Hi, I'd like us to make a radio-controlled four-wheel car kit for children over five. Parents and schools already buy our loose hobby parts and keep asking for one complete thing to build, where you can see how the drive works. The child puts it together with a screwdriver and fingers, no glue. An adult can be there for anything hot. Reckon on 20,000 kits a year, and it's a cheap product.

It has to drive forward and back and turn on the spot on bare floors, and get up a 10 degree ramp. Top speed should be between 1 and 2 m/s, also when the batteries are getting tired: slower is dull, faster hits the furniture. Built up, it can be 240 mm long, 160 wide and 115 high at most, so that it runs under a sofa, with 20 mm clear under the belly for cables and rug edges. Keep it under 350 g with batteries. It runs on ordinary AA cells, changed without taking the car apart, and the battery side has to follow IEC 62115. Children lean on things, so it must take 110 N pressed on top of the chassis for 10 seconds. We already have the hand controller (27 MHz, TX-2 code), and the car should obey it at 10 m.

We mould small plastic parts for hobby kits. Our range uses 2 mm shafts and strips with 2 mm holes at 5 mm pitch, and the frame should take those parts. The toolroom can build moulds with two slides at most. Assembly is a few people with hand presses, so anything too stiff for a thumb has to be pressed here before it goes in the box.

**Design reasoning**

I use the brief's limit of 350 g for every load. Each wheel then carries 0.35 x 9.81 / 4 = 0.86 N. The 10 degree ramp pulls back with 0.35 x 9.81 x sin 10° = 0.60 N. For bare plastic wheels on bare floors I assume friction between 0.3 and 0.5.

**Turning on the spot**

Steered front wheels can't turn a car on the spot, so the two sides run separately and the car skids round. Driving one axle only would save gears, but with half the weight on driven wheels the ramp needs friction of tan 10° / 0.5 = 0.35, and a smooth floor may give 0.3. With all four driven it needs 0.18. A motor at each wheel would double the motors and their leads. I take one motor a side, geared to both its wheels. The gears stay open, so the child sees the drive.

The wheels are 100 mm across, 110 mm apart along the car and 126 mm across it. In a spin, 55/√(55² + 63²) = 0.66 of each wheel's friction acts along its rolling direction. One side then needs 0.5 x 1.72 N x 0.66 x 50 mm = 28 mN m at friction 0.5, or 17 at 0.3. The ramp needs 0.60 x 50 / 2 = 15 mN m a side.

A 130-size brushed motor is the cheap choice. On 6 V it runs free at 11,500 rpm, gives 1 mN m at 0.3 A and stalls at 3.3 mN m. Two reductions of 44:16 make 7.6 to 1, which would be 8 m/s on these wheels, so a third of 50:10 follows. The total is 37.8 to 1: 304 rpm and 1.6 m/s. With four meshes at 90% each, a side gets 25 mN m running and 82 at stall.

Four AA cells give the 6 V. Three would do when fresh, but at 1.1 V a cell they leave 0.88 m/s, where four leave 1.2.

**Seven shafts in a row**

The motor sits above the middle of each side. Its 16-tooth pinion drives a centre gear, whose small wheel drives a step gear on either hand. Each step gear's 10-tooth pinion turns an idler, and the idler turns the wheel gear. The train is the same fore and aft, so both wheels turn the same way. At module 0.5 the shafts fall at 0, ±15, ±30 and ±55 mm, all on the 5 mm pitch. The 44-tooth rings are 22.7 mm across on centres 15 mm apart, so they run in two planes with 1.4 mm between them.

The worst tooth load comes when one wheel takes a whole side's stall torque: 82 / 0.9 / 12.5 = 7.3 N at the step pinion. Over a 1.8 mm face, with a form factor of about 0.3, that is 7.3 / (1.8 x 0.5 x 0.3) = 27 MPa. Acetal yields at about 60 and runs dry on steel pins, so all gears are moulded in it. The small wheels are shifted +0.3 to reduce undercut and their mates -0.3, which keeps the centre distances.

**Two beams and three rods**

A single moulded tub would mean fewer pieces, but it would hide the works and wouldn't offer the hole strips of our range. I use two side beams joined by three 2 mm steel rods. A solid 10 x 10 mm bar would sink and cool slowly, so each beam is two 5 mm strips of glass-filled nylon screwed face to face. The upper strip holds the gear pins and axles, the lower one the rods, all in closed bores that don't rely on the screws. Every strip has both sets of bores, and the left beam is the right one turned over, so two moulds serve four places. Cross bores from both sides take two slides, which is the toolroom's limit.

The 110 N lands on the motor holders, which are the top of the chassis. Shared by both sides, it puts 27.5 N on each holder boss, 47.5 mm from the axle: 1,306 N mm. At the 4.6 mm boss hole that gives 15 MPa if the two strips bend as one and 29 if they slide on each other. All on one holder, it is twice that, up to 58. ABS yields at about 40, so the strips are glass-filled nylon, which bears about 100. Each axle carries 27.5 N at 11.6 mm from its bearing, which is 406 MPa in 2 mm wire, and twice that if one side takes everything. The axles are therefore hardened steel, and their drawing has to ask for class 10.9, which yields at about 940; 8.8 yields at 640. The single front rod, which needs the same steel, bends too: 27.5 x 16.6 = 457 N mm, or 581 MPa, and about 1,000 with all on one holder.

**Batteries, board and leads**

The cells lie side by side in an ABS box hung on two of the rods. Two layers of two would be narrower but 15 mm deeper, leaving 11 mm under the belly. As built, the lowest points are the cover screws, 26.7 mm up. Wheels of 80 mm would lower everything by 10 mm and miss the 20 mm.

The cover hooks in with two tabs and is held by two M2.5 screws. Their waists float in the cover, so they stay in it when undone. To change cells, the user undoes both, tips the front edge down until the screws are clear of the box, draws the tabs out forward and takes the cover off.

The receiver stands on the box's deck, with a 27 MHz detector, a decoder for the controller's code and a transistor bridge for each motor. A 0.75 A resettable fuse is soldered straight to the plus contact, ahead of every lead, and each bridge has its own of 0.35 A. The aerial is wound round the third rod and ends under a screw on the left beam. Plugs would spare the builder the iron, but they cost more, so the leads are soldered. All nine ends for the builder to solder lie open on top.

**Who presses what**

We press the pins, rods, motors, pinions and wheels, each against a stop, so that no one has to measure. The kit holds a chassis, two geared strips, two motor units and four wheel sets. The builder lays the geared strips on, drives the screws, sets the motors on top, passes the axles through and clamps a steel collar on each inner end with its cross-head screw, up to a card that leaves the end play. The iron and the tie come next, then the cells.

Soft push-on collars would be cheaper there. But they can take 40 N to push on, which is an adult's thumb, and may hold as little as 7 N once the plastic has relaxed, so a child could pull a wheel set out. An M2 screw turned to 0.1 N m presses on the axle with about 0.1 / (0.2 x 0.002) = 250 N. With friction of 0.15 at its tip and at the bore, that holds 75 N on paper.

**Check against the brief**

- Size: met, 210 x 142 x 100 mm.
- Belly clearance: met, 26.7 mm.
- Mass: estimated at 290 to 320 g with cells, to be weighed.
- Speed: 1.6 m/s by the motor's free speed and 1.2 on tired cells, less what load, fuses and bridge take; to be timed. If tired cells give under 1 m/s, the gearing has to be made faster.
- Ramp: met on paper, 15 mN m against 25.
- Spin: met on paper. At friction 0.5 it takes 28 mN m, above the motor's running figure but a third of stall. Missed as yet for a long spin on such a floor on a hot day, which may trip a fuse.
- Range of 10 m: to be tested. The receiver hasn't been on a bench.
- AA cells and IEC 62115: the cover needs a tool and keeps its screws. The rest, above all a jammed motor, is to be tested.
- 110 N press: to be tested. Shared by both sides, the strips and axles hold on paper; how far the rods let the beams twist is open. All on one holder, the front rod fails on paper and needs a second beside it. The strips then see 29 to 58 MPa, against about 100 that glass-filled nylon bears. Notch and weld line at the boss holes can halve that, so the strips may have to be wider there. The nylon is stiffer than ABS, so the press fits have to be tried in it.
- Range parts: met, 2 mm shafts and 2 mm holes at 5 mm pitch.
- No glue: met. Screwdriver and fingers: met, but for the leads. They need an iron, for which the brief allows an adult.
- Slides and hand presses: met, two slides at the strips, and every press fit is made here.
- Cost: not costed, which has to come before the moulds are ordered. There are twelve moulds to pay off.

Some weak spots stay open. A hard side knock can slide the battery box up to 5.5 mm along its rods; sleeves 8.5 mm long have to replace the 3 mm collars there. The open gears whine and pick up fluff, which their guard has to curb.

**Hot windings and bare gears**

A jam trips a usual bridge fuse, but not every one for certain, and with fuses alone the winding could then reach about 105 °C in two minutes. Each bridge therefore has a cut-out too, at the cost of a few parts on the board. When the current stays above 0.4 A for two seconds, it stops its motor for ten. A spin at friction 0.5 takes 0.33 A and a jam 0.65. A current just under the limit heats the winding (0.4 / 0.65)² = 0.38 times as much as the jam. The cut-out is to be tested with the receiver.

On a hot day, a long spin on a grippy floor may trip a fuse that should hold, so the fuses miss their task there. With the cut-out to stop a jam, they can be sized afresh for that spin and for a short circuit. What they hold in the heat, and whether the larger ones fit, has to be worked out.

Gears that take in fluff take in hair and fingertips too, so safe gears are missed as yet. Each train needs a clear guard, at the cost of a mould or two. It has to close the gears above, below and behind, where they stand out past the beam, fit into the 2 mm between pin heads and wheels, and still let the wheel sets in. How it does that has to be worked out.

The model that follows still has the first fuses, bare gears, a single front rod and 3 mm collars beside the battery box. All four have to change before the release.

design.py (build123d, millimetres) builds the pieces and their assembly, and ends with product, the parts list, where each made piece names the folder of its shop programs. Its other words: bodies: what moves as one, the first standing still; joins: how the copies of a body hold; joints: a tree, each at 0 in the pose drawn; stops: copies that meet at the end of a range; couples: gears, screws, belts and cables; rolls: how it runs on the floor; cables: drawn only; order: each copy with the way it comes from, and how far; show: about six seconds of the product at work; along: threaded on before the wire is fixed; yearly: how many are made in a year; spec: the ratings, loads, sizes and flows of such a product; drives: what moves each axis; tolerances: datums, sizes and fits that matter, by piece. Part 1 of 2:

FILE: design.py
"""Radio-controlled four-wheel car kit: two geared sides on cross rods, steered by skidding."""

import math

from build123d import *


DRAFT = 1  # degrees, on moulded walls
SLOPE = math.tan(math.radians(DRAFT))
LEAD_IN = 0.3  # at bores and shaft ends
SIDES = (1, -1)  # right, left
CORNERS = [(side, end) for side in SIDES for end in (1, -1)]  # right front, right rear, left front, left rear

# Shafts and screws
SHAFT_D = 2
PRESS_D, PINION_BORE = 1.97, 1.94  # pressed on knurls by the maker
COLLAR_BORE, COLLAR_UNDER = 1.9, 0.07  # its largest size and its band; pressed on by the maker
RUN_D = 2.2
FLOAT = 0.2  # at each end of gears and axles
UNIT_PLAY = 0.1  # inside motor and switch
SCREW_D, SCREW_PITCH, SCREW_TIP = 2, 0.9, 1.6
SCREW_HEAD_D, SCREW_HEAD_H = 3.8, 1.66
FLANGE_D, FLANGE_T = 6, 0.5  # of the washer-head screws
SHORT_SCREW, LONG_SCREW = 6, 10
PILOT_D, CLEAR_D, BOSS_D = 1.6, 2.2, 4.4
COLLAR_D, COLLAR_L = 4.6, 3
AXLE_COLLAR_D, AXLE_COLLAR_L = 6, 4  # of steel, with a clamping screw, at the inner end of each axle
AXLE_L = 33
PIN_HEAD_D, PIN_HEAD_H = 3.5, 1.3

# Wheel
WHEEL_D, WHEEL_W = 100, 10.5
RIM_W, RIM_T, RIM_CROWN = 5, 2.5, 0.5
DISC_R, DISC_T, DISC_TOP = 35, 2, 9.5
BLADES, BLADE_CORNER_R = 16, 45
RIB_T = 1.2  # at the root of every rib
RING_R = (24, 12.5)
RING_SPOKES = (8, 4)  # inside each ring
EYES, EYE_R, EYE_D, EYE_HOLE = 4, 46, 4.6, 2
HUB_D, HUB_DEPTH = 5.8, 8
AXLE_Z = WHEEL_D / 2

# Gears
MODULE, PRESSURE_ANGLE, FACE = 0.5, 20, 1.8
SHIFT, BACKLASH = 0.3, 0.1
PINION_TEETH, RING_TEETH, IDLER_TEETH, WHEEL_TEETH = 10, 44, 50, 50
MOTOR_TEETH, CENTRE_TEETH = 16, 16
THRUST_D, THRUST_H = 7, 0.2  # a boss keeps the teeth off the beam
RECESS, GEAR_RIM = 0.3, 1.5
PINION_L, COMPOUND_L, IDLER_L, WHEEL_GEAR_L = 5, 5.4, FACE + 2 * THRUST_H, 5.9
MOTOR_Z = AXLE_Z + MODULE * (MOTOR_TEETH + RING_TEETH) / 2
STEP_Y = MODULE * (CENTRE_TEETH + RING_TEETH) / 2
IDLER_Y = STEP_Y + MODULE * (PINION_TEETH + IDLER_TEETH) / 2
AXLE_Y = IDLER_Y + MODULE * (IDLER_TEETH + WHEEL_TEETH) / 2

# Beams: two strips screwed face to face. The upper one carries the gear train and the lower one the cross rods, in closed bores
GRID, GRID_HOLE = 5, 2
STRIP_L, STRIP_W = 120, 10
STRIP_T = 5
BEAM_X, BEAM_Y = 46.5, -GRID / 2
GROOVE_D, GROOVE_DEPTH = 2, 0.5
POCKET_X, POCKET_L, POCKET_W, POCKET_DEPTH = 3.1, 1.8, 1, 1
BORE_DEPTH = 8.5  # pins and rods are pressed to the floor of their bores
SOCKET_X, PEG_Y, PEG_D, PEG_H = 3, 45, 2, 2  # two pegs locate strip on strip
PEGS = [(SOCKET_X, PEG_Y), (-SOCKET_X, -PEG_Y)]
BEAM_SCREW_Y = (32.5, -37.5)
AERIAL_SCREW_Y = -27.5
ROD_Y = (40, -35, -40)  # two through the battery box's ears, and one that the aerial is wound round
PIN_Y = (0, STEP_Y, -STEP_Y, IDLER_Y, -IDLER_Y)
ROD_Z = AXLE_Z - STRIP_T
BEAM_IN, BEAM_OUT = BEAM_X - STRIP_W / 2, BEAM_X + STRIP_W / 2
BEAM_TOP, BEAM_BOTTOM = AXLE_Z + STRIP_T / 2, ROD_Z - STRIP_T / 2
GEAR_X, PIN_X = BEAM_OUT + FLOAT, BEAM_OUT - BORE_DEPTH
WHEEL_X = GEAR_X + WHEEL_GEAR_L + COLLAR_L
AXLE_X = WHEEL_X + HUB_DEPTH - AXLE_L
ROD_L = 2 * (BEAM_IN + BORE_DEPTH)
GEAR_PIN_L = BORE_DEPTH + COMPOUND_L + 2 * FLOAT
IDLER_PIN_L = BORE_DEPTH + IDLER_L + 2 * FLOAT + COLLAR_L  # its collar is pressed flush with its end
# Knurled bands along each shaft, clear of what runs on it
AXLE_KNURLS = [(GEAR_X + THRUST_H - AXLE_X, AXLE_L - LEAD_IN)]
GEAR_PIN_KNURLS = [(LEAD_IN, BORE_DEPTH - LEAD_IN)]
IDLER_PIN_KNURLS = [*GEAR_PIN_KNURLS, (IDLER_PIN_L - COLLAR_L, IDLER_PIN_L - LEAD_IN)]

# Motor, to the sizes of the 130 frame
MOTOR_D, MOTOR_FLATS, MOTOR_L, CAP_L = 20.1, 15.1, 25, 5
MOTOR_BOSS_D, MOTOR_BOSS_H, MOTOR_SHAFT_L = 6.15, 1.7, 9.4
CAP_BOSS_D, CAP_BOSS_H = 10, 2.3
CAN_T, CAP_T = 0.5, 1.2
MAGNET_T, MAGNET_L, STACK_D, STACK_L, STACK_Z = 2.6, 12, 13, 9, -9
POLES, POLE_W, SHOE_T, SHOE_W, CORE_D = 3, 2, 1, 9, 4
COIL_T, COIL_FROM, COIL_TO = 1.6, 2.2, 4.6
COMMUTATOR_D, COMMUTATOR_L = 4.4, 6
BRUSH_T, BRUSH_W, BRUSH_ARM = 0.3, 2, 4
LUG_X, LUG_H, LUG_HOLE = 6, 10, 1
BRUSH_Z = -22
DISC_CAP_D, DISC_CAP_T, DISC_CAP_Z, LEAD_D = 4.6, 2, -30.5, 0.5

# Motor holder
HOLDER_L, HOLDER_W, HOLDER_FRONT = 20, 24, 49
HOLDER_TOP, HOLDER_SOLE = 10, BEAM_TOP - MOTOR_Z  # from the motor's axis
PANEL_W, PANEL_DEPTH = 17, 0.3  # sunk in the outer half of the top
HOLDER_WALL, HOLDER_PLAY, HOLDER_CORNER = 1.5, 0.2, 0.8
GRIP, GRIP_W, GRIP_Y = 0.1, 1, 4  # crush ribs on the motor's flats
HOLDER_BOSS_Y, HOLDER_BOSS_L, BOSS_HOLE_D = 7.5, 2 * (STRIP_T - HOLDER_PLAY), BOSS_D + HOLDER_PLAY
MOTOR_X = HOLDER_FRONT - HOLDER_WALL

# Battery box, about its middle at the height of the rods
BOX_W, BOX_L, BOX_WALL, BOX_CORNER = 66, 71, 2, 1
ROD_KNURLS = [(LEAD_IN, (ROD_L - BOX_W) / 2), ((ROD_L + BOX_W) / 2, ROD_L - LEAD_IN)]  # outside the ears
BOX_Y, EAR_Y = (ROD_Y[0] + ROD_Y[1]) / 2, (ROD_Y[0] - ROD_Y[1]) / 2
DECK_TOP = 2.5
DECK_UNDER = DECK_TOP - BOX_WALL
EAR_W, EAR_REACH, BRIDGE_W = 10, 40, 5
DECK_HOLE_D, DECK_COLUMNS, DECK_ROWS, DECK_HOLES_AT = 1.6, 4, 9, (22.5, -5)
SKIRT_Z, COVER_Z, COVER_T, REBATE = -17.5, -14.7, 1.5, 0.6
BULKHEAD_Y, BULKHEAD_T = 25.2, 1.6
REAR_Y = BOX_WALL - BOX_L / 2
BAY_Y = (BULKHEAD_Y + BULKHEAD_T - REAR_Y) / 2  # middle of the switch bay
SLOT_T, SLOT_PLAY, LIP, LIP_H, DIVIDER_T = 1, 0.3, 1.3, 8, 1.1  # where the contact plates slide in
SADDLE_Y, SADDLE_H, SADDLE_D = (12.5, -17.5), 5, 14.6  # for IEC LR6 cells
PILLAR_HOLE_L, LUG_SLOT_W = 7, 3  # for the switch
TAB_X, TAB_W, TAB_OUT = 9, 5, 0.8
COVER_PLAY, COVER_SLIDE, COVER_RIB_H, COVER_RIB_L = 0.2, 2.6, 2.5, 44

# Cover screws, captive as IEC 62115 asks: the thread is driven through the cover once, and the waist then floats in its hole
COVER_SCREW_X, COVER_PILLAR_W = 17, 7
CAPTIVE_D, CAPTIVE_PITCH, CAPTIVE_L, CAPTIVE_THREAD_L = 2.5, 0.45, 8, 3
CAPTIVE_HEAD_D, CAPTIVE_HEAD_H, WAIST_D, CAPTIVE_HOLE = 5, 2.1, 1.8, 2.1
INSERT_D, INSERT_L, BACK_OUT_D = 3.5, 4, 4
BACK_OUT = CAPTIVE_L - CAPTIVE_THREAD_L - COVER_T  # room for the undone thread, between cover and insert

# Cells (IEC LR6) and their contacts
CELL_D, CELL_L, NUB_D, NUB_H, CELL_EDGE = 14.3, 50.3, 5.1, 1.2, 0.45
CELL_PITCH, CELL_Z = 15.4, -7.3
CELL_X = [CELL_PITCH * k for k in (1.5, 0.5, -0.5, -1.5)]
PLATE_T, PLATE_W, PLATE_H, PLATE_CORNER = 0.5, 13.6, 14.6, 1
PIP_D, PIP_H, SEAT_D, SEAT_H = 3, 1, 3.7, 0.8  # the seat centres a spring, whose end turn is soldered round it
TAG_W, TAG_L, TAG_BEND_R, TAG_HOLE = 3, 4.5, 0.5, 1.2
TAG_EYE_Y = BULKHEAD_Y + TAG_BEND_R + TAG_L - TAG_W / 2
SPRING_D, SPRING_WIRE, SPRING_COILS, SPRING_FREE = 4.8, 0.5, 5, 9.5
SPRING_L = BULKHEAD_Y - REAR_Y - 2 * PLATE_T - PIP_H - CELL_L
LINK_W = PLATE_W + CELL_PITCH
BARB_Y, BARB_H, BARB_W = 3.5, 0.5, 2  # teeth that bite the slot and keep a link plate in
FRONT_PLATES = [(CELL_X[0], PLATE_W), (0, LINK_W), (CELL_X[3], PLATE_W)]  # middle, width
REAR_PLATES = [(CELL_PITCH, LINK_W), (-CELL_PITCH, LINK_W)]

# Battery fuse: a radial disc in the front bay, one leg in the eye of the plus tag
FUSE_D, FUSE_T, FUSE_PITCH, FUSE_LEG_L, FUSE_Z = 6.9, 3, 5.1, 10.5, -6
FUSE_X = CELL_X[0] + FUSE_PITCH / 2
FUSE_Y = TAG_EYE_Y + (TAG_HOLE - LEAD_D) / 2

# Slide switch, to the sizes of the half-inch miniature frame with mounting ears and a long knob; its lugs stand up through the deck
SWITCH_L, SWITCH_W, SWITCH_H, SWITCH_Z = 12.7, 6.6, 6.4, -6
SWITCH_PLATE_L, SWITCH_PLATE_T, SWITCH_HOLES = 24, 0.5, 19
KNOB, KNOB_H, THROW = 3.8, 11, 2.3
SWITCH_PIN, SWITCH_PITCH = (0.8, 2, 4), 4.7

# Receiver, about its middle
BOARD_W, BOARD_L, BOARD_T, BOARD_Y = 28, 46, 1.6, -4.5
BOARD_SCREWS = [(10.5, -19), (-10.5, -19)]
BOARD_RESTS = [(12.5, 10), (-12.5, 10)]
POST_H, REST_D = 4, 2.4
BOARD_Z = ROD_Z + DECK_TOP + POST_H
PAD_Y = 15
PADS = {"green": (-12, PAD_Y), "yellow": (-7, PAD_Y), "blue": (2.9, PAD_Y), "white": (7.9, PAD_Y),
        "plus": (0.2, 15.5), "minus": (2, 8.8), "aerial": (11, -13)}

# Wiring
WIRE_D = 1.2
AERIAL_PITCH, AERIAL_R, AERIAL_FROM = 34, 1.8, 34  # its two turns round the rearmost rod
AERIAL_LUG_D, AERIAL_LUG_T, AERIAL_LUG_L, AERIAL_LUG_W, AERIAL_LUG_TURN = 4.6, 0.3, 5, 2, -20
TIE_AT, TIE_BORE, TIE_W, TIE_T, TIE_HEAD, TIE_TAIL = (6.5, 31, 57), 3, 1.8, 0.7, 2.6, 5


def gear_outline(teeth, shift):
    """Involute teeth, the first one on +X; below the base circle the flanks are radial."""
    pitch_r, angle = MODULE * teeth / 2, math.radians(PRESSURE_ANGLE)
    base_r = pitch_r * math.cos(angle)
    root_r, tip_r = pitch_r + MODULE * (shift - 1.25), pitch_r + MODULE * (shift + 1)
    thickness = MODULE * (math.pi / 2 + 2 * shift * math.tan(angle)) - BACKLASH / 2

    def flank(r, tooth, hand):
        roll = math.acos(min(base_r / r, 1))
        half = thickness / (2 * pitch_r) + math.tan(angle) - angle - math.tan(roll) + roll
        return polar(r, tooth * 360 / teeth + hand * math.degrees(half))

    foot_r = max(base_r, root_r)
    radii = (foot_r, (foot_r + tip_r) / 2, tip_r)
    edges = []
    for k in range(teeth):
        edges.append(Edge.make_three_point_arc(*(flank(r, k, -1) for r in radii)))
        edges.append(Edge.make_three_point_arc(flank(tip_r, k, -1), polar(tip_r, k * 360 / teeth), flank(tip_r, k, 1)))
        edges.append(Edge.make_three_point_arc(*(flank(r, k, 1) for r in reversed(radii))))
        edges.append(Edge.make_three_point_arc(flank(root_r, k, 1), polar(root_r, (k + 0.5) * 360 / teeth), flank(root_r, k + 1, -1)))
        if foot_r > root_r:
            edges += [Edge.make_line(flank(root_r, k, hand), flank(foot_r, k, hand)) for hand in (1, -1)]
    return Face(Wire(edges))


def polar(r, degrees):
    return Vector(r * math.cos(math.radians(degrees)), r * math.sin(math.radians(degrees)))


def section(*points, plane=Plane.XZ):
    """A closed outline through the points, on the plane."""
    return Face(Wire.make_polygon([plane.from_local_coords(p) for p in points]))


def bore_section(d, length, blind=False):
    """Half section of a bore from z = 0 up, with a lead-in at each open end."""
    r = d / 2
    far = [(r, length)] if blind else [(r, length - LEAD_IN), (r + LEAD_IN, length)]
    return section((0, 0), (r + LEAD_IN, 0), (r, LEAD_IN), *far, (0, length))


def rib_section(at, plane):
    """A wheel rib, drafted both ways from the disc's outer face."""
    halves = [(RIB_T / 2 + (DISC_T - abs(z - DISC_TOP)) * SLOPE, z) for z in (0, DISC_TOP, WHEEL_W)]
    return section(*[(at + half, z) for half, z in halves], *[(at - half, z) for half, z in reversed(halves)], plane=plane)


def make_wheel():
    """Axis along Z, the inner face at z = 0."""
    outer_r, inner_r = WHEEL_D / 2, WHEEL_D / 2 - RIM_T
    with BuildPart() as wheel:
        # Blades, and the spokes inside each ring
        spans = [(RING_R[0], inner_r + RIM_T / 4), (RING_R[1], RING_R[0]), (HUB_D / 4, RING_R[1])]
        for count, (start, end) in zip((BLADES, *RING_SPOKES), spans):
            rib = extrude(rib_section(0, Plane.YZ.offset(start)), end - start, dir=(1, 0, 0), mode=Mode.PRIVATE)
            with PolarLocations(0, count):
                add(rib)
        # Eyes at four blade ends
        with BuildSketch():
            with PolarLocations(EYE_R, EYES, start_angle=180 / EYES):
                Circle(EYE_D / 2)
        extrude(amount=DISC_TOP, taper=-DRAFT)
        # Outside the rim the blades slope back
        revolve(section((inner_r, RIM_W), (outer_r, RIM_W), (outer_r, WHEEL_W), (BLADE_CORNER_R, WHEEL_W)), Axis.Z, mode=Mode.SUBTRACT)
        # Crowned rim
        with BuildSketch(Plane.XZ):
            with BuildLine():
                tread = ThreePointArc((outer_r - RIM_CROWN, 0), (outer_r, RIM_W / 2), (outer_r - RIM_CROWN, RIM_W))
                Polyline(tread @ 1, (inner_r, RIM_W), (inner_r + RIM_W * SLOPE, 0), tread @ 0)
            make_face()
        revolve(axis=Axis.Z)
        # Rings, disc and hub
        for r in RING_R:
            revolve(rib_section(r, Plane.XZ), Axis.Z)
        with BuildSketch(Plane.XY.offset(DISC_TOP)):
            Circle(DISC_R)
        extrude(amount=-DISC_T, taper=DRAFT)
        for amount in (-DISC_TOP, WHEEL_W - DISC_TOP):
            with BuildSketch(Plane.XY.offset(DISC_TOP)):
                Circle(HUB_D / 2)
            extrude(amount=amount, taper=DRAFT)
        revolve(bore_section(PRESS_D, HUB_DEPTH, blind=True), Axis.Z, mode=Mode.SUBTRACT)
        with BuildSketch():
            with PolarLocations(EYE_R, EYES, start_angle=180 / EYES):
                Circle(EYE_HOLE / 2)
        extrude(amount=WHEEL_W, taper=DRAFT, mode=Mode.SUBTRACT)
    return wheel.part


def spur_gear(teeth, shift, length, bore, hub_d, pinion_teeth=0):
    """A recessed gear on a thrust boss at z = 0, with a hub or a pinion above it."""
    top = THRUST_H + FACE
    with BuildPart() as gear:
        extrude(Pos(0, 0, THRUST_H) * gear_outline(teeth, shift), FACE, dir=(0, 0, 1))
        rim_r = MODULE * (teeth / 2 + shift - 1.25) - GEAR_RIM
        boss_r = max(THRUST_D, MODULE * (pinion_teeth + 4)) / 2
        for z, way in ((THRUST_H, RECESS), (top, -RECESS)):
            recess = section((boss_r, z), (rim_r, z), (rim_r - RECESS, z + way), (boss_r + RECESS, z + way))
            revolve(recess, Axis.Z, mode=Mode.SUBTRACT)
        with BuildSketch():
            Circle(THRUST_D / 2)
        extrude(amount=THRUST_H)
        if pinion_teeth:
            extrude(Pos(0, 0, top) * gear_outline(pinion_teeth, SHIFT), length - THRUST_H - top, dir=(0, 0, 1))
        with BuildSketch(Plane.XY.offset(top)):
            Circle(hub_d / 2)
        extrude(amount=length - top, taper=DRAFT)
        revolve(bore_section(bore, length), Axis.Z, mode=Mode.SUBTRACT)
    return gear.part


def make_wheel_gear():
    return spur_gear(WHEEL_TEETH, SHIFT, WHEEL_GEAR_L, PRESS_D, COLLAR_D)


def make_idler():
    return spur_gear(IDLER_TEETH, -SHIFT, IDLER_L, RUN_D, THRUST_D)


def make_step_gear():
    return spur_gear(RING_TEETH, -SHIFT, COMPOUND_L, RUN_D, SCREW_HEAD_D, PINION_TEETH)


def make_centre_gear():
    return spur_gear(RING_TEETH, -SHIFT, COMPOUND_L, RUN_D, SCREW_HEAD_D, CENTRE_TEETH)


def make_motor_pinion():
    with BuildPart() as pinion:
        extrude(gear_outline(MOTOR_TEETH, SHIFT), PINION_L, dir=(0, 0, 1))
        revolve(bore_section(PINION_BORE, PINION_L + LEAD_IN), Axis.Z, mode=Mode.SUBTRACT)
    return pinion.part


def make_collar():
    with BuildPart() as collar:
        with BuildSketch():
            Circle(COLLAR_D / 2)
        extrude(amount=COLLAR_L, taper=DRAFT)
        revolve(bore_section(COLLAR_BORE, COLLAR_L), Axis.Z, mode=Mode.SUBTRACT)
    return collar.part


def make_axle_collar():
    """Drawn in one with its clamping screw, whose head is toward -X; the bore is drawn tight, for the screw's grip."""
    head_top = AXLE_COLLAR_D / 2 + SCREW_HEAD_H
    with BuildPart() as collar:
        with BuildSketch():
            Circle(AXLE_COLLAR_D / 2)
        extrude(amount=AXLE_COLLAR_L)
        with BuildSketch(Plane.YZ):
            with Locations((0, AXLE_COLLAR_L / 2)):
                Circle(SCREW_HEAD_D / 2)
        extrude(amount=-head_top)
        with BuildSketch(Plane.YZ.offset(-head_top)):
            with Locations((0, AXLE_COLLAR_L / 2)):
                Rectangle(SCREW_D, SCREW_D / 4)
                Rectangle(SCREW_D / 4, SCREW_D)
        extrude(amount=SCREW_D / 2, mode=Mode.SUBTRACT)
        revolve(bore_section(PRESS_D, AXLE_COLLAR_L), Axis.Z, mode=Mode.SUBTRACT)
    return collar.part


def shaft(length):
    """Steel wire from z = 0 up, chamfered at both ends."""
    with BuildPart() as wire:
        with BuildSketch():
            Circle(SHAFT_D / 2)
        extrude(amount=length)
        chamfer(wire.edges().filter_by(GeomType.CIRCLE), LEAD_IN)
    return wire.part


def make_axle():
    return shaft(AXLE_L)


def make_cross_rod():
    return shaft(ROD_L)


def make_idler_pin():
    return shaft(IDLER_PIN_L)


def make_gear_pin():
    """The tip at z = 0, the head on top."""
    with BuildPart() as pin:
        with BuildSketch():
            Circle(SHAFT_D / 2)
        extrude(amount=GEAR_PIN_L)
        with BuildSketch(Plane.XY.offset(GEAR_PIN_L)):
            Circle(PIN_HEAD_D / 2)
        extrude(amount=PIN_HEAD_H)
        rounds = pin.edges().filter_by(GeomType.CIRCLE).sort_by(Axis.Z)
        chamfer([rounds[0], rounds[-1]], LEAD_IN)
    return pin.part


def cross_bores():
    """Each bore of a strip: the side that it opens to, its station, diameter and depth. Either strip can be the upper one."""
    return [*[(1, y, RUN_D, STRIP_W) for y in (AXLE_Y, -AXLE_Y)],
            *[(1, y, PRESS_D, BORE_DEPTH) for y in PIN_Y],
            *[(-1, y, PRESS_D, BORE_DEPTH) for y in ROD_Y]]


def bore_mouth(side, y):
    """On a strip's side, with Z into the strip."""
    return Plane(origin=(side * STRIP_W / 2, y - BEAM_Y, 0), x_dir=(0, 1, 0), z_dir=(-side, 0, 0))


def strip(face, screw_d, pegs=()):
    """A perforated strip along Y, the gears' side toward +X. face: 1 if its patterned face is on top, -1 if below."""
    cells = round(STRIP_L / GRID)
    holes = [BEAM_Y - STRIP_L / 2 + GRID * k for k in range(cells + 1)]
    grooves = [y + GRID / 2 for y in holes[:-1] if abs(abs(y + GRID / 2) - HOLDER_BOSS_Y) > GRID / 2]
    sizes = {HOLDER_BOSS_Y: BOSS_HOLE_D, -HOLDER_BOSS_Y: BOSS_HOLE_D} | dict.fromkeys((*BEAM_SCREW_Y, AERIAL_SCREW_Y), screw_d)
    bored = [y for _, y, _, _ in cross_bores()]
    sockets = [(x, y) for x in (SOCKET_X, -SOCKET_X) for y in grooves if y not in bored and (x, y) not in pegs]
    plain = Plane.XY.offset(-face * STRIP_T / 2)
    with BuildPart() as bar:
        with BuildSketch():
            Rectangle(STRIP_W, STRIP_L)
        extrude(amount=STRIP_T / 2, both=True, taper=DRAFT)
        # Upright holes, and a half hole at each end; the motor holder's bosses take two larger ones
        with BuildSketch():
            for y in holes:
                with Locations((0, y - BEAM_Y)):
                    Circle(sizes.get(y, GRID_HOLE) / 2)
        extrude(amount=STRIP_T, both=True, mode=Mode.SUBTRACT)
        # Cross grooves, and coring pockets beside the holes
        with BuildSketch(Plane.YZ):
            with Locations([(y - BEAM_Y, face * ((STRIP_T + GROOVE_D) / 2 - GROOVE_DEPTH)) for y in grooves]):
                Circle(GROOVE_D / 2)
        extrude(amount=STRIP_W, both=True, mode=Mode.SUBTRACT)
        with BuildSketch(Plane.XY.offset(face * STRIP_T / 2)):
            with Locations([(x, y - BEAM_Y) for x in (POCKET_X, -POCKET_X) for y in holes[1:-1] if abs(y) != HOLDER_BOSS_Y]):
                Rectangle(POCKET_L, POCKET_W)
        extrude(amount=-face * POCKET_DEPTH, mode=Mode.SUBTRACT)
        # Bearings for the axles, and blind bores for pins and rods
        for side, y, d, depth in cross_bores():
            mouth = bore_mouth(side, y)
            revolve(mouth * bore_section(d, depth, blind=depth < STRIP_W), Axis(mouth.origin, mouth.z_dir), mode=Mode.SUBTRACT)
        # Sockets core out the plain face, and two of them take the other strip's pegs
        with BuildSketch(plain):
            with Locations([(x, y - BEAM_Y) for x, y in sockets]):
                Circle(RUN_D / 2)
        extrude(amount=face * (PEG_H + LEAD_IN), mode=Mode.SUBTRACT)
        if pegs:
            with BuildSketch(plain):
                with Locations([(x, y - BEAM_Y) for x, y in pegs]):
                    Circle(PEG_D / 2)
            extrude(amount=-face * PEG_H)
            chamfer(bar.edges().group_by(Axis.Z, reverse=face > 0)[-1], LEAD_IN)
    return bar.part


def make_clamp_strip():
    """The screws' heads bear on it."""
    return strip(1, CLEAR_D)


def make_screw_strip():
    """The screws cut their threads in it."""
    return strip(-1, PILOT_D, PEGS)


def make_motor_holder():
    """A sleeve along X about the motor's axis, which the motor enters from -X."""
    front, height = HOLDER_L / 2, HOLDER_TOP - HOLDER_SOLE
    seat, narrow = front - HOLDER_WALL, front * SLOPE
    roof = HOLDER_TOP - (MOTOR_FLATS + HOLDER_PLAY) / 2
    boss_x = front - (HOLDER_FRONT - BEAM_X)
    with BuildPart() as holder:
        # Top and sides fall away from the parting line; the sole is flat
        for x in (-front, 0, front):
            with BuildSketch(Plane.YZ.offset(x)):
                with Locations((0, HOLDER_SOLE)):
                    less = narrow if x else 0
                    Rectangle(HOLDER_W - 2 * less, height - less, align=(Align.CENTER, Align.MIN))
        loft(ruled=True)
        with BuildSketch(Plane.YZ):
            with Locations((0, HOLDER_TOP)):
                Rectangle(PANEL_W, 2 * PANEL_DEPTH)
        extrude(amount=front, taper=-DRAFT, mode=Mode.SUBTRACT)
        with BuildSketch(Plane.YZ.offset(seat)):
            with Locations((0, HOLDER_SOLE + height / 2)):
                RectangleRounded(MOTOR_D + HOLDER_PLAY, height - 2 * roof, HOLDER_CORNER)
        extrude(amount=-HOLDER_L, taper=-DRAFT, mode=Mode.SUBTRACT)
        # Crush ribs with a lead-in; the motor stands on the taller lower ones, with air under it
        crest = MOTOR_FLATS / 2 - GRIP
        for way, root in ((1, HOLDER_TOP - HOLDER_WALL), (-1, -HOLDER_SOLE - HOLDER_WALL)):
            for y in (GRIP_Y, -GRIP_Y):
                for x, tip in ((seat, crest), (-seat + HOLDER_WALL, crest), (-front, crest + HOLDER_CORNER)):
                    with BuildSketch(Plane.YZ.offset(x)):
                        with Locations((y, way * (root + tip) / 2)):
                            Rectangle(GRIP_W + (x + front) * SLOPE, root - tip)
                loft(ruled=True)
        with BuildSketch(Plane.YZ.offset(seat)):
            Circle((MOTOR_BOSS_D + HOLDER_PLAY) / 2)
        extrude(amount=HOLDER_WALL, mode=Mode.SUBTRACT)
        # Two bosses pass through the beam and take the screws from below
        with BuildSketch(Plane.XY.offset(HOLDER_SOLE)):
            with Locations((boss_x, HOLDER_BOSS_Y), (boss_x, -HOLDER_BOSS_Y)):
                Circle(BOSS_D / 2)
        extrude(amount=-HOLDER_BOSS_L, taper=DRAFT)
        with BuildSketch(Plane.XY.offset(HOLDER_SOLE - HOLDER_BOSS_L)):
            with Locations((boss_x, HOLDER_BOSS_Y), (boss_x, -HOLDER_BOSS_Y)):
                Circle(PILOT_D / 2)
        extrude(amount=HOLDER_BOSS_L, taper=0.6 * DRAFT, mode=Mode.SUBTRACT)
    return holder.part


def ear_slot(x, width, y, way):
    """The rod's way through part of an ear: round at one end, and open upward (way 1) or downward."""
    with BuildPart() as slot:
        with BuildSketch(Plane.YZ.offset(x)):
            with Locations((y, way * DECK_TOP)):
                SlotCenterToCenter(2 * DECK_TOP, RUN_D, rotation=90)
        extrude(amount=width / 2, both=True)
    return slot.part


def ear_slots(way):
    """The slots that open upward lie at both sides of each ear, those that open downward under its bridge."""
    middle, side_w = (BOX_W - EAR_W) / 2, EAR_W - BRIDGE_W
    spans = [(middle + k * EAR_W / 2, side_w) for k in (1, -1)] if way > 0 else [(middle, BRIDGE_W)]
    return [ear_slot(side * x, width, end * EAR_Y, way) for side, end in CORNERS for x, width in spans]


def lip_outline(y, way, plates):
    """T-ribs in front of an end wall at y, behind which the contact plates slide in."""
    with BuildSketch() as lips:
        with Locations((0, y + way * (SLOT_T + RIB_T - REBATE) / 2)):
            Rectangle(BOX_W - BOX_WALL, SLOT_T + RIB_T + REBATE)
        for x, width in plates:
            with Locations((x, y)):
                Rectangle(width + 2 * SLOT_PLAY, 2 * SLOT_T, mode=Mode.SUBTRACT)
                Rectangle(width - 2 * LIP, 4 * (SLOT_T + RIB_T), mode=Mode.SUBTRACT)
    return Pos(0, 0, DECK_UNDER) * lips.sketch


def make_battery_box():
    """Open below, with the deck on top; z = 0 is the height of the rods."""
    room_w, room_l = BOX_W - 2 * BOX_WALL, BOX_L - 2 * BOX_WALL
    deck, ceiling = Plane.XY.offset(DECK_TOP), Plane.XY.offset(DECK_UNDER)
    posts = [(x, y + BOARD_Y - BOX_Y) for x, y in BOARD_SCREWS]
    rests = [(x, y + BOARD_Y - BOX_Y) for x, y in BOARD_RESTS]
    switch_screws = [(side * SWITCH_HOLES / 2, BAY_Y) for side in SIDES]
    cover_screws = [(side * COVER_SCREW_X, BAY_Y) for side in SIDES]
    across_bay = 2 * (BAY_Y - BULKHEAD_Y) - BULKHEAD_T
    with BuildPart() as box:
        # Deck with four ears, and the walls under it
        with BuildSketch():
            Rectangle(BOX_W, BOX_L)
            with GridLocations(BOX_W - EAR_W, 0, 2, 1):
                Rectangle(EAR_W, 2 * EAR_REACH)
        extrude(amount=DECK_TOP, both=True, taper=DRAFT)
        with BuildSketch():
            RectangleRounded(BOX_W, BOX_L, BOX_CORNER)
        extrude(amount=SKIRT_Z, taper=DRAFT)
        add(ear_slots(1) + ear_slots(-1), mode=Mode.SUBTRACT)
        with BuildSketch(ceiling):
            Rectangle(room_w, room_l)
        extrude(amount=SKIRT_Z - BOX_WALL, taper=-DRAFT, mode=Mode.SUBTRACT)
        # Rebate for the cover, open to the front, and the windows for its tabs
        with BuildSketch(Plane.XY.offset(COVER_Z)):
            with Locations((0, REAR_Y - REBATE)):
                Rectangle(room_w + 2 * REBATE, BOX_L, align=(Align.CENTER, Align.MIN))
        extrude(amount=SKIRT_Z - COVER_Z, taper=-DRAFT, mode=Mode.SUBTRACT)
        add(tab_windows(BOX_WALL), mode=Mode.SUBTRACT)
        # Bulkhead, contact lips and cell saddles
        with BuildSketch(ceiling):
            with Locations((0, BULKHEAD_Y + BULKHEAD_T / 2)):
                Rectangle(BOX_W - BOX_WALL, BULKHEAD_T)
        extrude(amount=COVER_Z - DECK_UNDER, taper=DRAFT)
        for outline in (lip_outline(BULKHEAD_Y, -1, FRONT_PLATES), lip_outline(REAR_Y, 1, REAR_PLATES)):
            extrude(outline, -LIP_H, taper=DRAFT)
        # Dividers keep neighbouring plates apart over their whole height
        with BuildSketch(ceiling):
            with Locations((CELL_PITCH, BULKHEAD_Y - SLOT_T / 2), (-CELL_PITCH, BULKHEAD_Y - SLOT_T / 2), (0, REAR_Y + SLOT_T / 2)):
                Rectangle(DIVIDER_T, SLOT_T + 2 * RIB_T)
        extrude(amount=COVER_Z - DECK_UNDER, taper=DRAFT / 2)
        with BuildPart():
            with BuildSketch(ceiling):
                with Locations([(0, y) for y in SADDLE_Y]):
                    Rectangle(BOX_W - BOX_WALL, RIB_T)
            extrude(amount=-SADDLE_H, taper=DRAFT)
            with BuildSketch(Plane.XZ):
                with Locations([(x, CELL_Z) for x in CELL_X]):
                    Circle(SADDLE_D / 2)
            extrude(amount=BOX_L / 2, both=True, mode=Mode.SUBTRACT)
        # Pillars in the front bay, tied to both its walls, for the switch's screws
        with BuildSketch(ceiling):
            with Locations(switch_screws):
                Circle(BOSS_D / 2)
        extrude(amount=SWITCH_Z - DECK_UNDER, taper=DRAFT)
        with BuildSketch(ceiling):
            with Locations(switch_screws):
                Rectangle(BULKHEAD_T, across_bay)
        extrude(amount=SWITCH_Z - DECK_UNDER, taper=DRAFT)
        with BuildSketch(Plane.XY.offset(SWITCH_Z)):
            with Locations(switch_screws):
                Circle(PILOT_D / 2)
        extrude(amount=PILLAR_HOLE_L, taper=0.6 * DRAFT, mode=Mode.SUBTRACT)
        # Pillars for the cover's inserts, cored up to the deck
        with BuildSketch(ceiling):
            with Locations(cover_screws):
                Rectangle(COVER_PILLAR_W, across_bay)
        extrude(amount=COVER_Z - DECK_UNDER, taper=DRAFT)
        insert_z, core_r = COVER_Z + BACK_OUT, INSERT_D / 2 - LEAD_IN
        pocket = section((0, COVER_Z), (BACK_OUT_D / 2 + BACK_OUT * SLOPE, COVER_Z), (BACK_OUT_D / 2, insert_z), (INSERT_D / 2, insert_z),
                         (INSERT_D / 2, insert_z + INSERT_L), (core_r + PILLAR_HOLE_L * SLOPE, insert_z + INSERT_L), (core_r, DECK_UNDER), (0, DECK_UNDER))
        for x, y in cover_screws:
            revolve(Pos(x, y) * pocket, Axis((x, y, 0), (0, 0, 1)), mode=Mode.SUBTRACT)
        # Screw posts and rests for the receiver
        with BuildSketch(deck):
            with Locations(posts):
                Circle(BOSS_D / 2)
            with Locations(rests):
                Circle(REST_D / 2)
        extrude(amount=POST_H, taper=DRAFT)
        with BuildSketch(deck.offset(POST_H)):
            with Locations(posts):
                Circle(PILOT_D / 2)
        extrude(amount=-POST_H - BOX_WALL / 2, mode=Mode.SUBTRACT)
        # Grid holes, and the ways for the terminals' tags, the switch's lugs and the fuse's legs
        with BuildSketch(deck):
            with Locations([(side * DECK_HOLES_AT[0], DECK_HOLES_AT[1]) for side in SIDES]):
                with GridLocations(GRID, GRID, DECK_COLUMNS, DECK_ROWS):
                    Circle(DECK_HOLE_D / 2)
            with Locations([(x, BULKHEAD_Y - SLOT_T / 2) for x in (CELL_X[0], CELL_X[3])]):
                Rectangle(TAG_W + 2 * SLOT_PLAY, SLOT_T)
            with Locations((0, BAY_Y)):
                SlotCenterToCenter(2 * SWITCH_PITCH, LUG_SLOT_W)
            with Locations((FUSE_X, FUSE_Y)):
                with GridLocations(FUSE_PITCH, 0, 2, 1):
                    Circle(LEAD_D)
        extrude(amount=-BOX_WALL, mode=Mode.SUBTRACT)
        # Room for the bend of each tag
        with BuildSketch(deck):
            with Locations([(x, BULKHEAD_Y) for x in (CELL_X[0], CELL_X[3])]):
                Rectangle(TAG_W + 2 * SLOT_PLAY, 2 * TAG_BEND_R)
        extrude(amount=-BOX_WALL / 2, mode=Mode.SUBTRACT)
    return box.part


def tab_windows(reach):
    """The two windows in the box's rear wall, from inside the rebate to reach beyond it."""
    with BuildPart() as windows:
        with BuildSketch(Plane.XZ.offset(REBATE / 2 - REAR_Y)):
            with Locations((TAB_X, COVER_Z), (-TAB_X, COVER_Z)):
                Rectangle(TAB_W + 2 * COVER_PLAY, COVER_T + COVER_PLAY, align=(Align.CENTER, Align.MAX))
        extrude(amount=reach)
    return windows.part


def make_battery_cover():
    """The inner face at z = 0, under the middle of the box."""
    rear, front = REAR_Y - REBATE + COVER_PLAY, BOX_L / 2 + COVER_Z * SLOPE
    with BuildPart() as cover:
        with BuildSketch():
            with Locations((0, (rear + front) / 2)):
                RectangleRounded(BOX_W - 2 * (BOX_WALL - REBATE + COVER_PLAY), front - rear, BOX_CORNER)
            with Locations((TAB_X, rear), (-TAB_X, rear)):
                Rectangle(TAB_W, 2 * (rear + BOX_L / 2 + TAB_OUT))
        extrude(amount=-COVER_T, taper=DRAFT)
        with BuildSketch():
            with Locations((COVER_SCREW_X, BAY_Y), (-COVER_SCREW_X, BAY_Y)):
                Circle(CAPTIVE_HOLE / 2)
            with Locations((0, BAY_Y - COVER_SLIDE / 2)):
                RectangleRounded(KNOB + THROW + BOX_CORNER, KNOB + COVER_SLIDE + BOX_CORNER, BOX_CORNER / 2)
        extrude(amount=-COVER_T, mode=Mode.SUBTRACT)
        # Ribs between the cells
        with BuildSketch():
            with Locations((0, (BULKHEAD_Y + REAR_Y) / 2)):
                with GridLocations(CELL_PITCH, 0, len(CELL_X) - 1, 1):
                    Rectangle(2 * COVER_T / 3, COVER_RIB_L)
        extrude(amount=COVER_RIB_H, taper=DRAFT)
    return cover.part


def contact(width, pip_x=None, seat_x=None, tag=None):
    """A plate in XY with a pip for a cell's nub and a drawn collar for a spring; it has barbs, or a tag, "straight" or "bent"."""
    knee = DECK_TOP - CELL_Z - TAG_BEND_R
    with BuildPart() as plate:
        with BuildSketch():
            RectangleRounded(width, PLATE_H, PLATE_CORNER)
            if tag:
                length = knee + (TAG_L + math.pi / 2 * (TAG_BEND_R + PLATE_T / 2) if tag == "straight" else 0)
                Rectangle(TAG_W, length, align=(Align.CENTER, Align.MIN))
            else:
                with GridLocations(width, 2 * BARB_Y, 2, 2):
                    Polygon((BARB_H, 0), (0, BARB_W / 2), (-BARB_H, 0), (0, -BARB_W / 2))
            if tag == "straight":
                with Locations((0, length - TAG_W / 2)):
                    Circle(TAG_HOLE / 2, mode=Mode.SUBTRACT)
        extrude(amount=PLATE_T)
        if tag == "bent":
            bend_z = -TAG_BEND_R
            end = plate.faces().sort_by(Axis.Y)[-1]
            revolve(end, Axis((0, knee, bend_z), (-1, 0, 0)), 90)
            with BuildSketch(Plane.XZ.offset(-knee - TAG_BEND_R)):
                with Locations((0, bend_z)):
                    Rectangle(TAG_W, TAG_L, align=(Align.CENTER, Align.MAX))
                with Locations((0, bend_z - TAG_L + TAG_W / 2)):
                    Circle(TAG_HOLE / 2, mode=Mode.SUBTRACT)
            extrude(amount=-PLATE_T)
        if pip_x is not None:
            for z, mode in ((PLATE_T, Mode.ADD), (0, Mode.SUBTRACT)):
                with Locations((pip_x, 0, z + PIP_H / 2)):
                    Cone(PIP_D / 2 + PIP_H, PIP_D / 2, PIP_H, mode=mode)
        if seat_x is not None:
            with Locations((seat_x, 0, (PLATE_T + SEAT_H) / 2)):
                Cylinder(SEAT_D / 2, PLATE_T + SEAT_H)
                Cylinder((SEAT_D - PLATE_T) / 2, PLATE_T + SEAT_H, mode=Mode.SUBTRACT)
    return plate.part


def make_link_plate():
    return contact(LINK_W, pip_x=-CELL_PITCH / 2, seat_x=CELL_PITCH / 2)


def make_plus_terminal(tag="bent"):
    return contact(PLATE_W, pip_x=0, tag=tag)


def make_minus_terminal(tag="bent"):
    return contact(PLATE_W, seat_x=0, tag=tag)


def make_cell_spring():
    with BuildPart() as spring:
        with BuildSketch():
            Circle(SPRING_D / 2)
            Circle(SPRING_D / 2 - SPRING_WIRE, mode=Mode.SUBTRACT)
        extrude(amount=SPRING_L)
    return spring.part


def make_receiver():
    with BuildPart() as board:
        with BuildSketch():
            Rectangle(BOARD_W, BOARD_L)
            with Locations(BOARD_SCREWS):
                Circle(CLEAR_D / 2, mode=Mode.SUBTRACT)
        extrude(amount=BOARD_T)
    return board.part


def motor_outline(z, inset=0):
    """The flat-sided section of the motor, its flats above and below."""
    with BuildSketch() as outline:
        Circle(MOTOR_D / 2 - inset)
        Rectangle(MOTOR_D, MOTOR_FLATS - 2 * inset, mode=Mode.INTERSECT)
    return Pos(0, 0, z) * outline.sketch


def make_motor_can():
    """Like all parts of the motor: the front face at z = 0, the shaft along +Z, the terminals toward +Y."""
    with BuildPart() as can:
        extrude(motor_outline(0), CAP_L - MOTOR_L)
        fillet(can.edges().group_by(Axis.Z)[-1], CAN_T)
        extrude(motor_outline(-CAN_T, CAN_T), -MOTOR_L, mode=Mode.SUBTRACT)
        with BuildSketch():
            Circle(MOTOR_BOSS_D / 2)
        extrude(amount=MOTOR_BOSS_H)
        Cylinder(SHAFT_D / 2 + UNIT_PLAY / 2, MOTOR_L, mode=Mode.SUBTRACT)
    return can.part


def make_motor_magnet():
    outer_r = MOTOR_D / 2 - CAN_T
    with BuildPart() as magnet:
        with BuildSketch(Plane.XY.offset(STACK_Z)):
            Circle(outer_r)
            Circle(outer_r - MAGNET_T, mode=Mode.SUBTRACT)
            Rectangle(outer_r, STACK_D, align=(Align.MIN, Align.CENTER), mode=Mode.INTERSECT)
        extrude(amount=MAGNET_L / 2, both=True)
    return magnet.part


def make_motor_brush():
    """A brush leaf and its solder lug in one strip, about z = 0."""
    leaf_x, lug_x = COMMUTATOR_D / 2, LUG_X - BRUSH_T / 2
    with BuildPart() as brush:
        with BuildSketch():
            Polygon((leaf_x, -BRUSH_W), (leaf_x + BRUSH_T, -BRUSH_W), (leaf_x + BRUSH_T, BRUSH_ARM), (lug_x + BRUSH_T, BRUSH_ARM),
                    (lug_x + BRUSH_T, LUG_H), (lug_x, LUG_H), (lug_x, BRUSH_ARM + BRUSH_T), (leaf_x, BRUSH_ARM + BRUSH_T), align=None)
        extrude(amount=BRUSH_W / 2, both=True)
        with Locations((LUG_X, LUG_H - BRUSH_W / 2)):
            Cylinder(LUG_HOLE / 2, BRUSH_W, rotation=(0, 90, 0), mode=Mode.SUBTRACT)
    return brush.part


def make_motor_cap():
    with BuildPart() as cap:
        extrude(motor_outline(-MOTOR_L), CAP_L)
        fillet(cap.edges().group_by(Axis.Z)[0], CAP_T / 2)
        extrude(motor_outline(CAP_T - MOTOR_L, CAP_T), CAP_L, mode=Mode.SUBTRACT)
        with BuildSketch(Plane.XY.offset(-MOTOR_L)):
            Circle(CAP_BOSS_D / 2)
        extrude(amount=-CAP_BOSS_H)
        fillet(cap.edges().group_by(Axis.Z)[0], CAP_T / 2)
        with Locations((0, 0, -MOTOR_L)):
            Cylinder(SHAFT_D / 2 + UNIT_PLAY / 2, 2 * CAP_T, mode=Mode.SUBTRACT)
        with Locations((LUG_X, MOTOR_FLATS / 2, BRUSH_Z), (-LUG_X, MOTOR_FLATS / 2, BRUSH_Z)):
            Box(BRUSH_T, 4 * CAP_T, BRUSH_W, mode=Mode.SUBTRACT)
    return cap.part


def make_motor_rotor():
    """Shaft, three-pole stack, commutator and thrust washer."""
    with BuildPart() as rotor:
        with BuildSketch(Plane.XY.offset(-MOTOR_L - CAP_T + UNIT_PLAY)):
            Circle(SHAFT_D / 2)
        extrude(amount=MOTOR_SHAFT_L + MOTOR_L + CAP_T - UNIT_PLAY)
        chamfer(rotor.edges().filter_by(GeomType.CIRCLE), LEAD_IN)
        with BuildSketch(Plane.XY.offset(STACK_Z)):
            with PolarLocations(0, POLES):
                Polygon((0, 0), (STACK_D / 2, -SHOE_W), (STACK_D / 2, SHOE_W), align=None)
            Circle(STACK_D / 2, mode=Mode.INTERSECT)
            Circle(STACK_D / 2 - SHOE_T, mode=Mode.SUBTRACT)
            with PolarLocations(0, POLES):
                Rectangle((STACK_D - SHOE_T) / 2, POLE_W, align=(Align.MIN, Align.CENTER))
            Circle(CORE_D / 2)
        extrude(amount=STACK_L / 2, both=True)
        with BuildSketch(Plane.XY.offset(CAP_T + UNIT_PLAY - MOTOR_L)):
            Circle(COMMUTATOR_D / 2)
        extrude(amount=COMMUTATOR_L)
        with BuildSketch(Plane.XY.offset(-CAN_T - UNIT_PLAY)):
            Circle(CORE_D / 2)
        extrude(amount=-CAP_T)
    return rotor.part


def make_motor_coil():
    with BuildPart() as coil:
        with BuildSketch(Plane.YZ.offset(COIL_FROM)):
            with Locations((0, STACK_Z)):
                RectangleRounded(POLE_W + 2 * COIL_T, STACK_L + 2 * COIL_T, COIL_T)
                Rectangle(POLE_W, STACK_L, mode=Mode.SUBTRACT)
        extrude(amount=COIL_TO - COIL_FROM)
    return coil.part


def make_capacitor():
    """A ceramic disc behind the motor, its legs along the inner faces of the lugs; in the motor's coordinates."""
    leg_x, height = LUG_X - (BRUSH_T + LEAD_D) / 2, MOTOR_FLATS / 2 + LEAD_D
    with BuildPart() as capacitor:
        with Locations((0, height, DISC_CAP_Z)):
            Cylinder(DISC_CAP_D / 2, DISC_CAP_T, rotation=(90, 0, 0))
        fillet(capacitor.edges().filter_by(GeomType.CIRCLE), DISC_CAP_T / 3)
        for side in SIDES:
            start_x = side * DISC_CAP_D / 4
            with BuildLine() as leg:
                FilletPolyline((start_x, height, DISC_CAP_Z), (start_x, height, -MOTOR_L - CAP_BOSS_H), (side * leg_x, height, BRUSH_Z - BRUSH_W),
                               (side * leg_x, height, BRUSH_Z + BRUSH_W / 2), radius=2 * LEAD_D)
            with BuildSketch(Plane.XY.offset(DISC_CAP_Z)):
                with Locations((start_x, height)):
                    Circle(LEAD_D / 2)
            sweep(path=leg.line)
    return capacitor.part


def make_battery_fuse():
    """A coated disc about Y, its two legs along +Z."""
    with BuildPart() as fuse:
        Cylinder(FUSE_D / 2, FUSE_T, rotation=(90, 0, 0))
        fillet(fuse.edges().filter_by(GeomType.CIRCLE), FUSE_T / 3)
        with BuildSketch():
            with GridLocations(FUSE_PITCH, 0, 2, 1):
                Circle(LEAD_D / 2)
        extrude(amount=FUSE_LEG_L)
    return fuse.part


def make_cell():
    with BuildPart() as cell:
        with BuildSketch():
            Circle(CELL_D / 2)
        extrude(amount=CELL_L - NUB_H)
        chamfer(cell.edges().filter_by(GeomType.CIRCLE), CELL_EDGE)
        with BuildSketch():
            Circle(NUB_D / 2)
        extrude(amount=CELL_L)
    return cell.part


def make_switch_body():
    """The mounting plate's back at z = 0, the knob's side below."""
    with BuildPart() as body:
        with BuildSketch():
            RectangleRounded(SWITCH_PLATE_L, SWITCH_W, BOX_CORNER)
            with GridLocations(SWITCH_HOLES, 0, 2, 1):
                Circle(CLEAR_D / 2, mode=Mode.SUBTRACT)
        extrude(amount=-SWITCH_PLATE_T)
        with BuildSketch():
            Rectangle(SWITCH_L, SWITCH_W)
        extrude(amount=SWITCH_H)
        with BuildSketch(Plane.XY.offset(SWITCH_H)):
            with GridLocations(SWITCH_PITCH, 0, 3, 1):
                Rectangle(*SWITCH_PIN[:2])
        extrude(amount=SWITCH_PIN[2])
        with BuildSketch():
            Rectangle(KNOB + THROW, KNOB + 2 * UNIT_PLAY)
        extrude(amount=-SWITCH_PLATE_T, mode=Mode.SUBTRACT)
        with BuildSketch():
            Rectangle(KNOB + THROW + 2 * SWITCH_PLATE_T, KNOB + 2 * (SWITCH_PLATE_T + UNIT_PLAY))
        extrude(amount=SWITCH_H / 2 + UNIT_PLAY, mode=Mode.SUBTRACT)
    return body.part


def make_switch_knob():
    with BuildPart() as knob:
        with BuildSketch():
            Rectangle(KNOB + 2 * SWITCH_PLATE_T, KNOB + 2 * SWITCH_PLATE_T)
        extrude(amount=SWITCH_H / 2)
        with BuildSketch():
            Rectangle(KNOB, KNOB)
        extrude(amount=-SWITCH_PLATE_T - KNOB_H)
    return knob.part


def tapping_screw(length, flange=False):
    """Pan head with a cross recess on z = 0, the shank downward."""
    r, head_r = SCREW_D / 2, SCREW_HEAD_D / 2
    with BuildPart() as screw:
        revolve(section((0, -length), (r / 5, -length), (r, SCREW_TIP - length), (r, 0), (head_r, 0), (head_r, SCREW_HEAD_H), (0, SCREW_HEAD_H)), Axis.Z)
        fillet(screw.edges().group_by(Axis.Z)[-1], SCREW_HEAD_H / 2)
        if flange:
            with BuildSketch():
                Circle(FLANGE_D / 2)
            extrude(amount=FLANGE_T)
        with BuildSketch(Plane.XY.offset(SCREW_HEAD_H)):
            Rectangle(SCREW_D, r / 2)
            Rectangle(r / 2, SCREW_D)
        extrude(amount=-r, mode=Mode.SUBTRACT)
    return screw.part


def make_beam_screw():
    return tapping_screw(LONG_SCREW)


def make_short_screw():
    return tapping_screw(SHORT_SCREW)


def make_holder_screw():
    return tapping_screw(SHORT_SCREW, flange=True)


def make_cover_screw():
    """A waisted machine screw: its pan head on z = 0, the thread only at the tip."""
    r, head_r, thread_z = CAPTIVE_D / 2, CAPTIVE_HEAD_D / 2, CAPTIVE_THREAD_L - CAPTIVE_L
    with BuildPart() as screw:
        revolve(section((0, -CAPTIVE_L), (r - LEAD_IN, -CAPTIVE_L), (r, LEAD_IN - CAPTIVE_L), (r, thread_z), (WAIST_D / 2, thread_z),
                        (WAIST_D / 2, 0), (head_r, 0), (head_r, CAPTIVE_HEAD_H), (0, CAPTIVE_HEAD_H)), Axis.Z)
        fillet(screw.edges().group_by(Axis.Z)[-1], CAPTIVE_HEAD_H / 2)
        with BuildSketch(Plane.XY.offset(CAPTIVE_HEAD_H)):
            Rectangle(CAPTIVE_D, r / 2)
            Rectangle(r / 2, CAPTIVE_D)
        extrude(amount=-r, mode=Mode.SUBTRACT)
    return screw.part


def make_cover_insert():
    with BuildPart() as insert:
        with BuildSketch():
            Circle(INSERT_D / 2)
            Circle(CAPTIVE_D / 2, mode=Mode.SUBTRACT)
        extrude(amount=-INSERT_L)
    return insert.part


def make_aerial_lug():
    with BuildPart() as lug:
        with BuildSketch():
            Circle(AERIAL_LUG_D / 2)
            Rectangle(AERIAL_LUG_L, AERIAL_LUG_W, align=(Align.MIN, Align.CENTER))
            Circle(CLEAR_D / 2, mode=Mode.SUBTRACT)
        extrude(amount=AERIAL_LUG_T)
    return lug.part


def make_cable_tie():
    """Closed about Z, with its head on +Y and its tail toward -X."""
    with BuildPart() as tie:
        with BuildSketch():
            Circle(TIE_BORE / 2 + TIE_T)
            with Locations((0, (TIE_BORE + TIE_HEAD) / 2)):
                Rectangle(TIE_HEAD, TIE_HEAD)
                Rectangle(TIE_TAIL + TIE_HEAD / 2, TIE_T, align=(Align.MAX, Align.CENTER))
            Circle(TIE_BORE / 2, mode=Mode.SUBTRACT)
        extrude(amount=TIE_W / 2, both=True)
    return tie.part


def side_turn(side):
    """The left drive is the right one turned about the upright."""
    return Rot(0, 0, 0 if side > 0 else 180)


def on_shaft(side, x, y, turn=0, z=AXLE_Z):
    """A place x out from the middle on a cross shaft: the piece's Z points outward, its X down, turned by turn."""
    return side_turn(side) * Pos(x, side * y, z) * Rot(0, 90, 0) * Rot(0, 0, turn)


def meshed(turn, teeth, mate_teeth, way):
    """The turn of a gear's mate, which lies in the direction way."""
    return way + 180 + 180 / mate_teeth - (turn - way) * teeth / mate_teeth


def train_turns(side, end):
    """The turns of step gear, idler and wheel gear when the centre gear's is 0."""
    way = 90 * side * end
    step = meshed(0, CENTRE_TEETH, RING_TEETH, way)
    idler = meshed(step, PINION_TEETH, IDLER_TEETH, way)
    return step, idler, meshed(idler, IDLER_TEETH, WHEEL_TEETH, way)


def strip_place(side, level):
    """The upper strip of a beam (level 1), or the lower one; the left beam is the right one turned over."""
    return Pos(side * BEAM_X, BEAM_Y, AXLE_Z if level > 0 else ROD_Z) * Rot(0, 0 if side > 0 else 180, 0)


def motor_place(side):
    return on_shaft(side, MOTOR_X, 0, 90, MOTOR_Z)


BOX = Pos(0, BOX_Y, ROD_Z)
OVER = Rot(180, 0, 0)

def front_wall(x, gap=0):
    """A place on a cell's axis, gap from the bulkhead, with Z toward the cell."""
    return BOX * Pos(x, BULKHEAD_Y - gap, CELL_Z) * Rot(90, 0, 0)


def rear_wall(x, gap=0):
    return BOX * Pos(x, REAR_Y + gap, CELL_Z) * Rot(-90, 0, 0)


CELL_SEATS = list(zip((rear_wall, front_wall, rear_wall, front_wall), CELL_X))  # where each cell's minus end lies

if __name__ == "__main__":
    wheel, axle, wheel_gear, collar = make_wheel(), make_axle(), make_wheel_gear(), make_collar()
    idler, step_gear, centre_gear, pinion = make_idler(), make_step_gear(), make_centre_gear(), make_motor_pinion()
    clamp_strip, screw_strip, holder = make_clamp_strip(), make_screw_strip(), make_motor_holder()
    rod, gear_pin, idler_pin, axle_collar = make_cross_rod(), make_gear_pin(), make_idler_pin(), make_axle_collar()
    can, cap, magnet, brush = make_motor_can(), make_motor_cap(), make_motor_magnet(), make_motor_brush()
    rotor, coil, capacitor = make_motor_rotor(), make_motor_coil(), make_capacitor()
    link, spring, cell = make_link_plate(), make_cell_spring(), make_cell()
    beam_screw, short_screw, holder_screw = make_beam_screw(), make_short_screw(), make_holder_screw()
    cover_screw, insert = make_cover_screw(), make_cover_insert()
    aerial_seat = Pos(-BEAM_X, AERIAL_SCREW_Y, BEAM_TOP)
    assembly = Compound(children=[
        BOX * make_battery_box(),  # Battery box-1
        BOX * Pos(0, 0, COVER_Z) * make_battery_cover(),  # Battery cover-1
        *[BOX * Pos(side * COVER_SCREW_X, BAY_Y, COVER_Z - COVER_T) * OVER * cover_screw for side in SIDES],  # Cover screw
        *[BOX * Pos(side * COVER_SCREW_X, BAY_Y, COVER_Z + BACK_OUT) * OVER * insert for side in SIDES],  # Cover insert
        front_wall(CELL_X[0]) * make_plus_terminal(),  # Plus terminal-1
        front_wall(CELL_X[3]) * make_minus_terminal(),  # Minus terminal-1
        BOX * Pos(FUSE_X, FUSE_Y, FUSE_Z) * make_battery_fuse(),  # Battery fuse-1
        *[place * link for place in (rear_wall(CELL_PITCH), front_wall(0), rear_wall(-CELL_PITCH))],  # Link plate
        *[wall(x, PLATE_T) * spring for wall, x in CELL_SEATS],  # Cell spring
        *[wall(x, PLATE_T + SPRING_L) * cell for wall, x in CELL_SEATS],  # Cell
        BOX * Pos(0, BAY_Y, SWITCH_Z) * make_switch_body(),  # Switch body-1
        BOX * Pos(-THROW / 2, BAY_Y, SWITCH_Z) * make_switch_knob(),  # Switch knob-1
        *[BOX * Pos(side * SWITCH_HOLES / 2, BAY_Y, SWITCH_Z - SWITCH_PLATE_T) * OVER * short_screw for side in SIDES],  # Switch screw
        Pos(0, BOARD_Y, BOARD_Z) * make_receiver(),  # Receiver-1
        *[Pos(x, y + BOARD_Y, BOARD_Z + BOARD_T) * short_screw for x, y in BOARD_SCREWS],  # Board screw
        *[on_shaft(1, -ROD_L / 2, y, z=ROD_Z) * rod for y in ROD_Y],  # Cross rod
        *[strip_place(side, side) * clamp_strip for side in SIDES],  # Clamp strip
        *[strip_place(side, -side) * screw_strip for side in SIDES],  # Screw strip
        *[Pos(BEAM_X, y, BEAM_TOP) * beam_screw for y in BEAM_SCREW_Y],  # Beam screw
        *[Pos(-BEAM_X, y, BEAM_BOTTOM) * OVER * beam_screw for y in BEAM_SCREW_Y],  # Beam screw
        *[side_turn(side) * Pos(HOLDER_FRONT - HOLDER_L / 2, 0, MOTOR_Z) * holder for side in SIDES],  # Motor holder
        *[Pos(side * BEAM_X, end * HOLDER_BOSS_Y, BEAM_BOTTOM) * OVER * holder_screw for side, end in CORNERS],  # Holder screw
        *[motor_place(side) * can for side in SIDES],  # Motor can
        *[motor_place(side) * cap for side in SIDES],  # Motor cap
        *[motor_place(side) * Rot(0, 0, turn) * magnet for side in SIDES for turn in (0, 180)],  # Motor magnet
        *[motor_place(side) * Pos(0, 0, BRUSH_Z) * Rot(0, turn, 0) * brush for side in SIDES for turn in (0, 180)],  # Motor brush
        *[motor_place(side) * rotor for side in SIDES],  # Motor rotor
        *[motor_place(side) * Rot(0, 0, k * 360 / POLES) * coil for side in SIDES for k in range(POLES)],  # Motor coil
        *[motor_place(side) * capacitor for side in SIDES],  # Capacitor
        *[on_shaft(side, GEAR_X + THRUST_H, 0, meshed(0, RING_TEETH, MOTOR_TEETH, 180), MOTOR_Z) * pinion for side in SIDES],  # Motor pinion
        *[on_shaft(side, GEAR_X, 0) * centre_gear for side in SIDES],  # Centre gear
        *[on_shaft(side, GEAR_X + COMPOUND_L, end * STEP_Y, train_turns(side, end)[0]) * OVER * step_gear for side, end in CORNERS],  # Step gear
        *[on_shaft(side, GEAR_X + IDLER_L, end * IDLER_Y, train_turns(side, end)[1]) * OVER * idler for side, end in CORNERS],  # Idler
        *[on_shaft(side, GEAR_X, end * AXLE_Y, train_turns(side, end)[2]) * wheel_gear for side, end in CORNERS],  # Wheel gear
        *[on_shaft(side, PIN_X, end * STEP_Y) * gear_pin for side, end in CORNERS],  # Gear pin
        *[on_shaft(side, PIN_X, 0) * gear_pin for side in SIDES],  # Gear pin
        *[on_shaft(side, PIN_X, end * IDLER_Y) * idler_pin for side, end in CORNERS],  # Idler pin
        *[on_shaft(side, AXLE_X, end * AXLE_Y) * axle for side, end in CORNERS],  # Axle
        *[on_shaft(side, BEAM_IN - FLOAT - AXLE_COLLAR_L, end * AXLE_Y) * axle_collar for side, end in CORNERS],  # Axle collar
        *[on_shaft(side, WHEEL_X - COLLAR_L, end * AXLE_Y) * collar for side, end in CORNERS],  # Collar
        *[on_shaft(side, GEAR_X + IDLER_L + FLOAT, end * IDLER_Y) * collar for side, end in CORNERS],  # Collar
        *[on_shaft(side, x, y, z=ROD_Z) * collar for side in SIDES for x, y in zip((BOX_W / 2, BEAM_IN - COLLAR_L), ROD_Y)],  # Collar
        *[on_shaft(side, WHEEL_X, end * AXLE_Y) * wheel for side, end in CORNERS],  # Wheel
        aerial_seat * Rot(0, 0, AERIAL_LUG_TURN) * make_aerial_lug(),  # Aerial lug-1
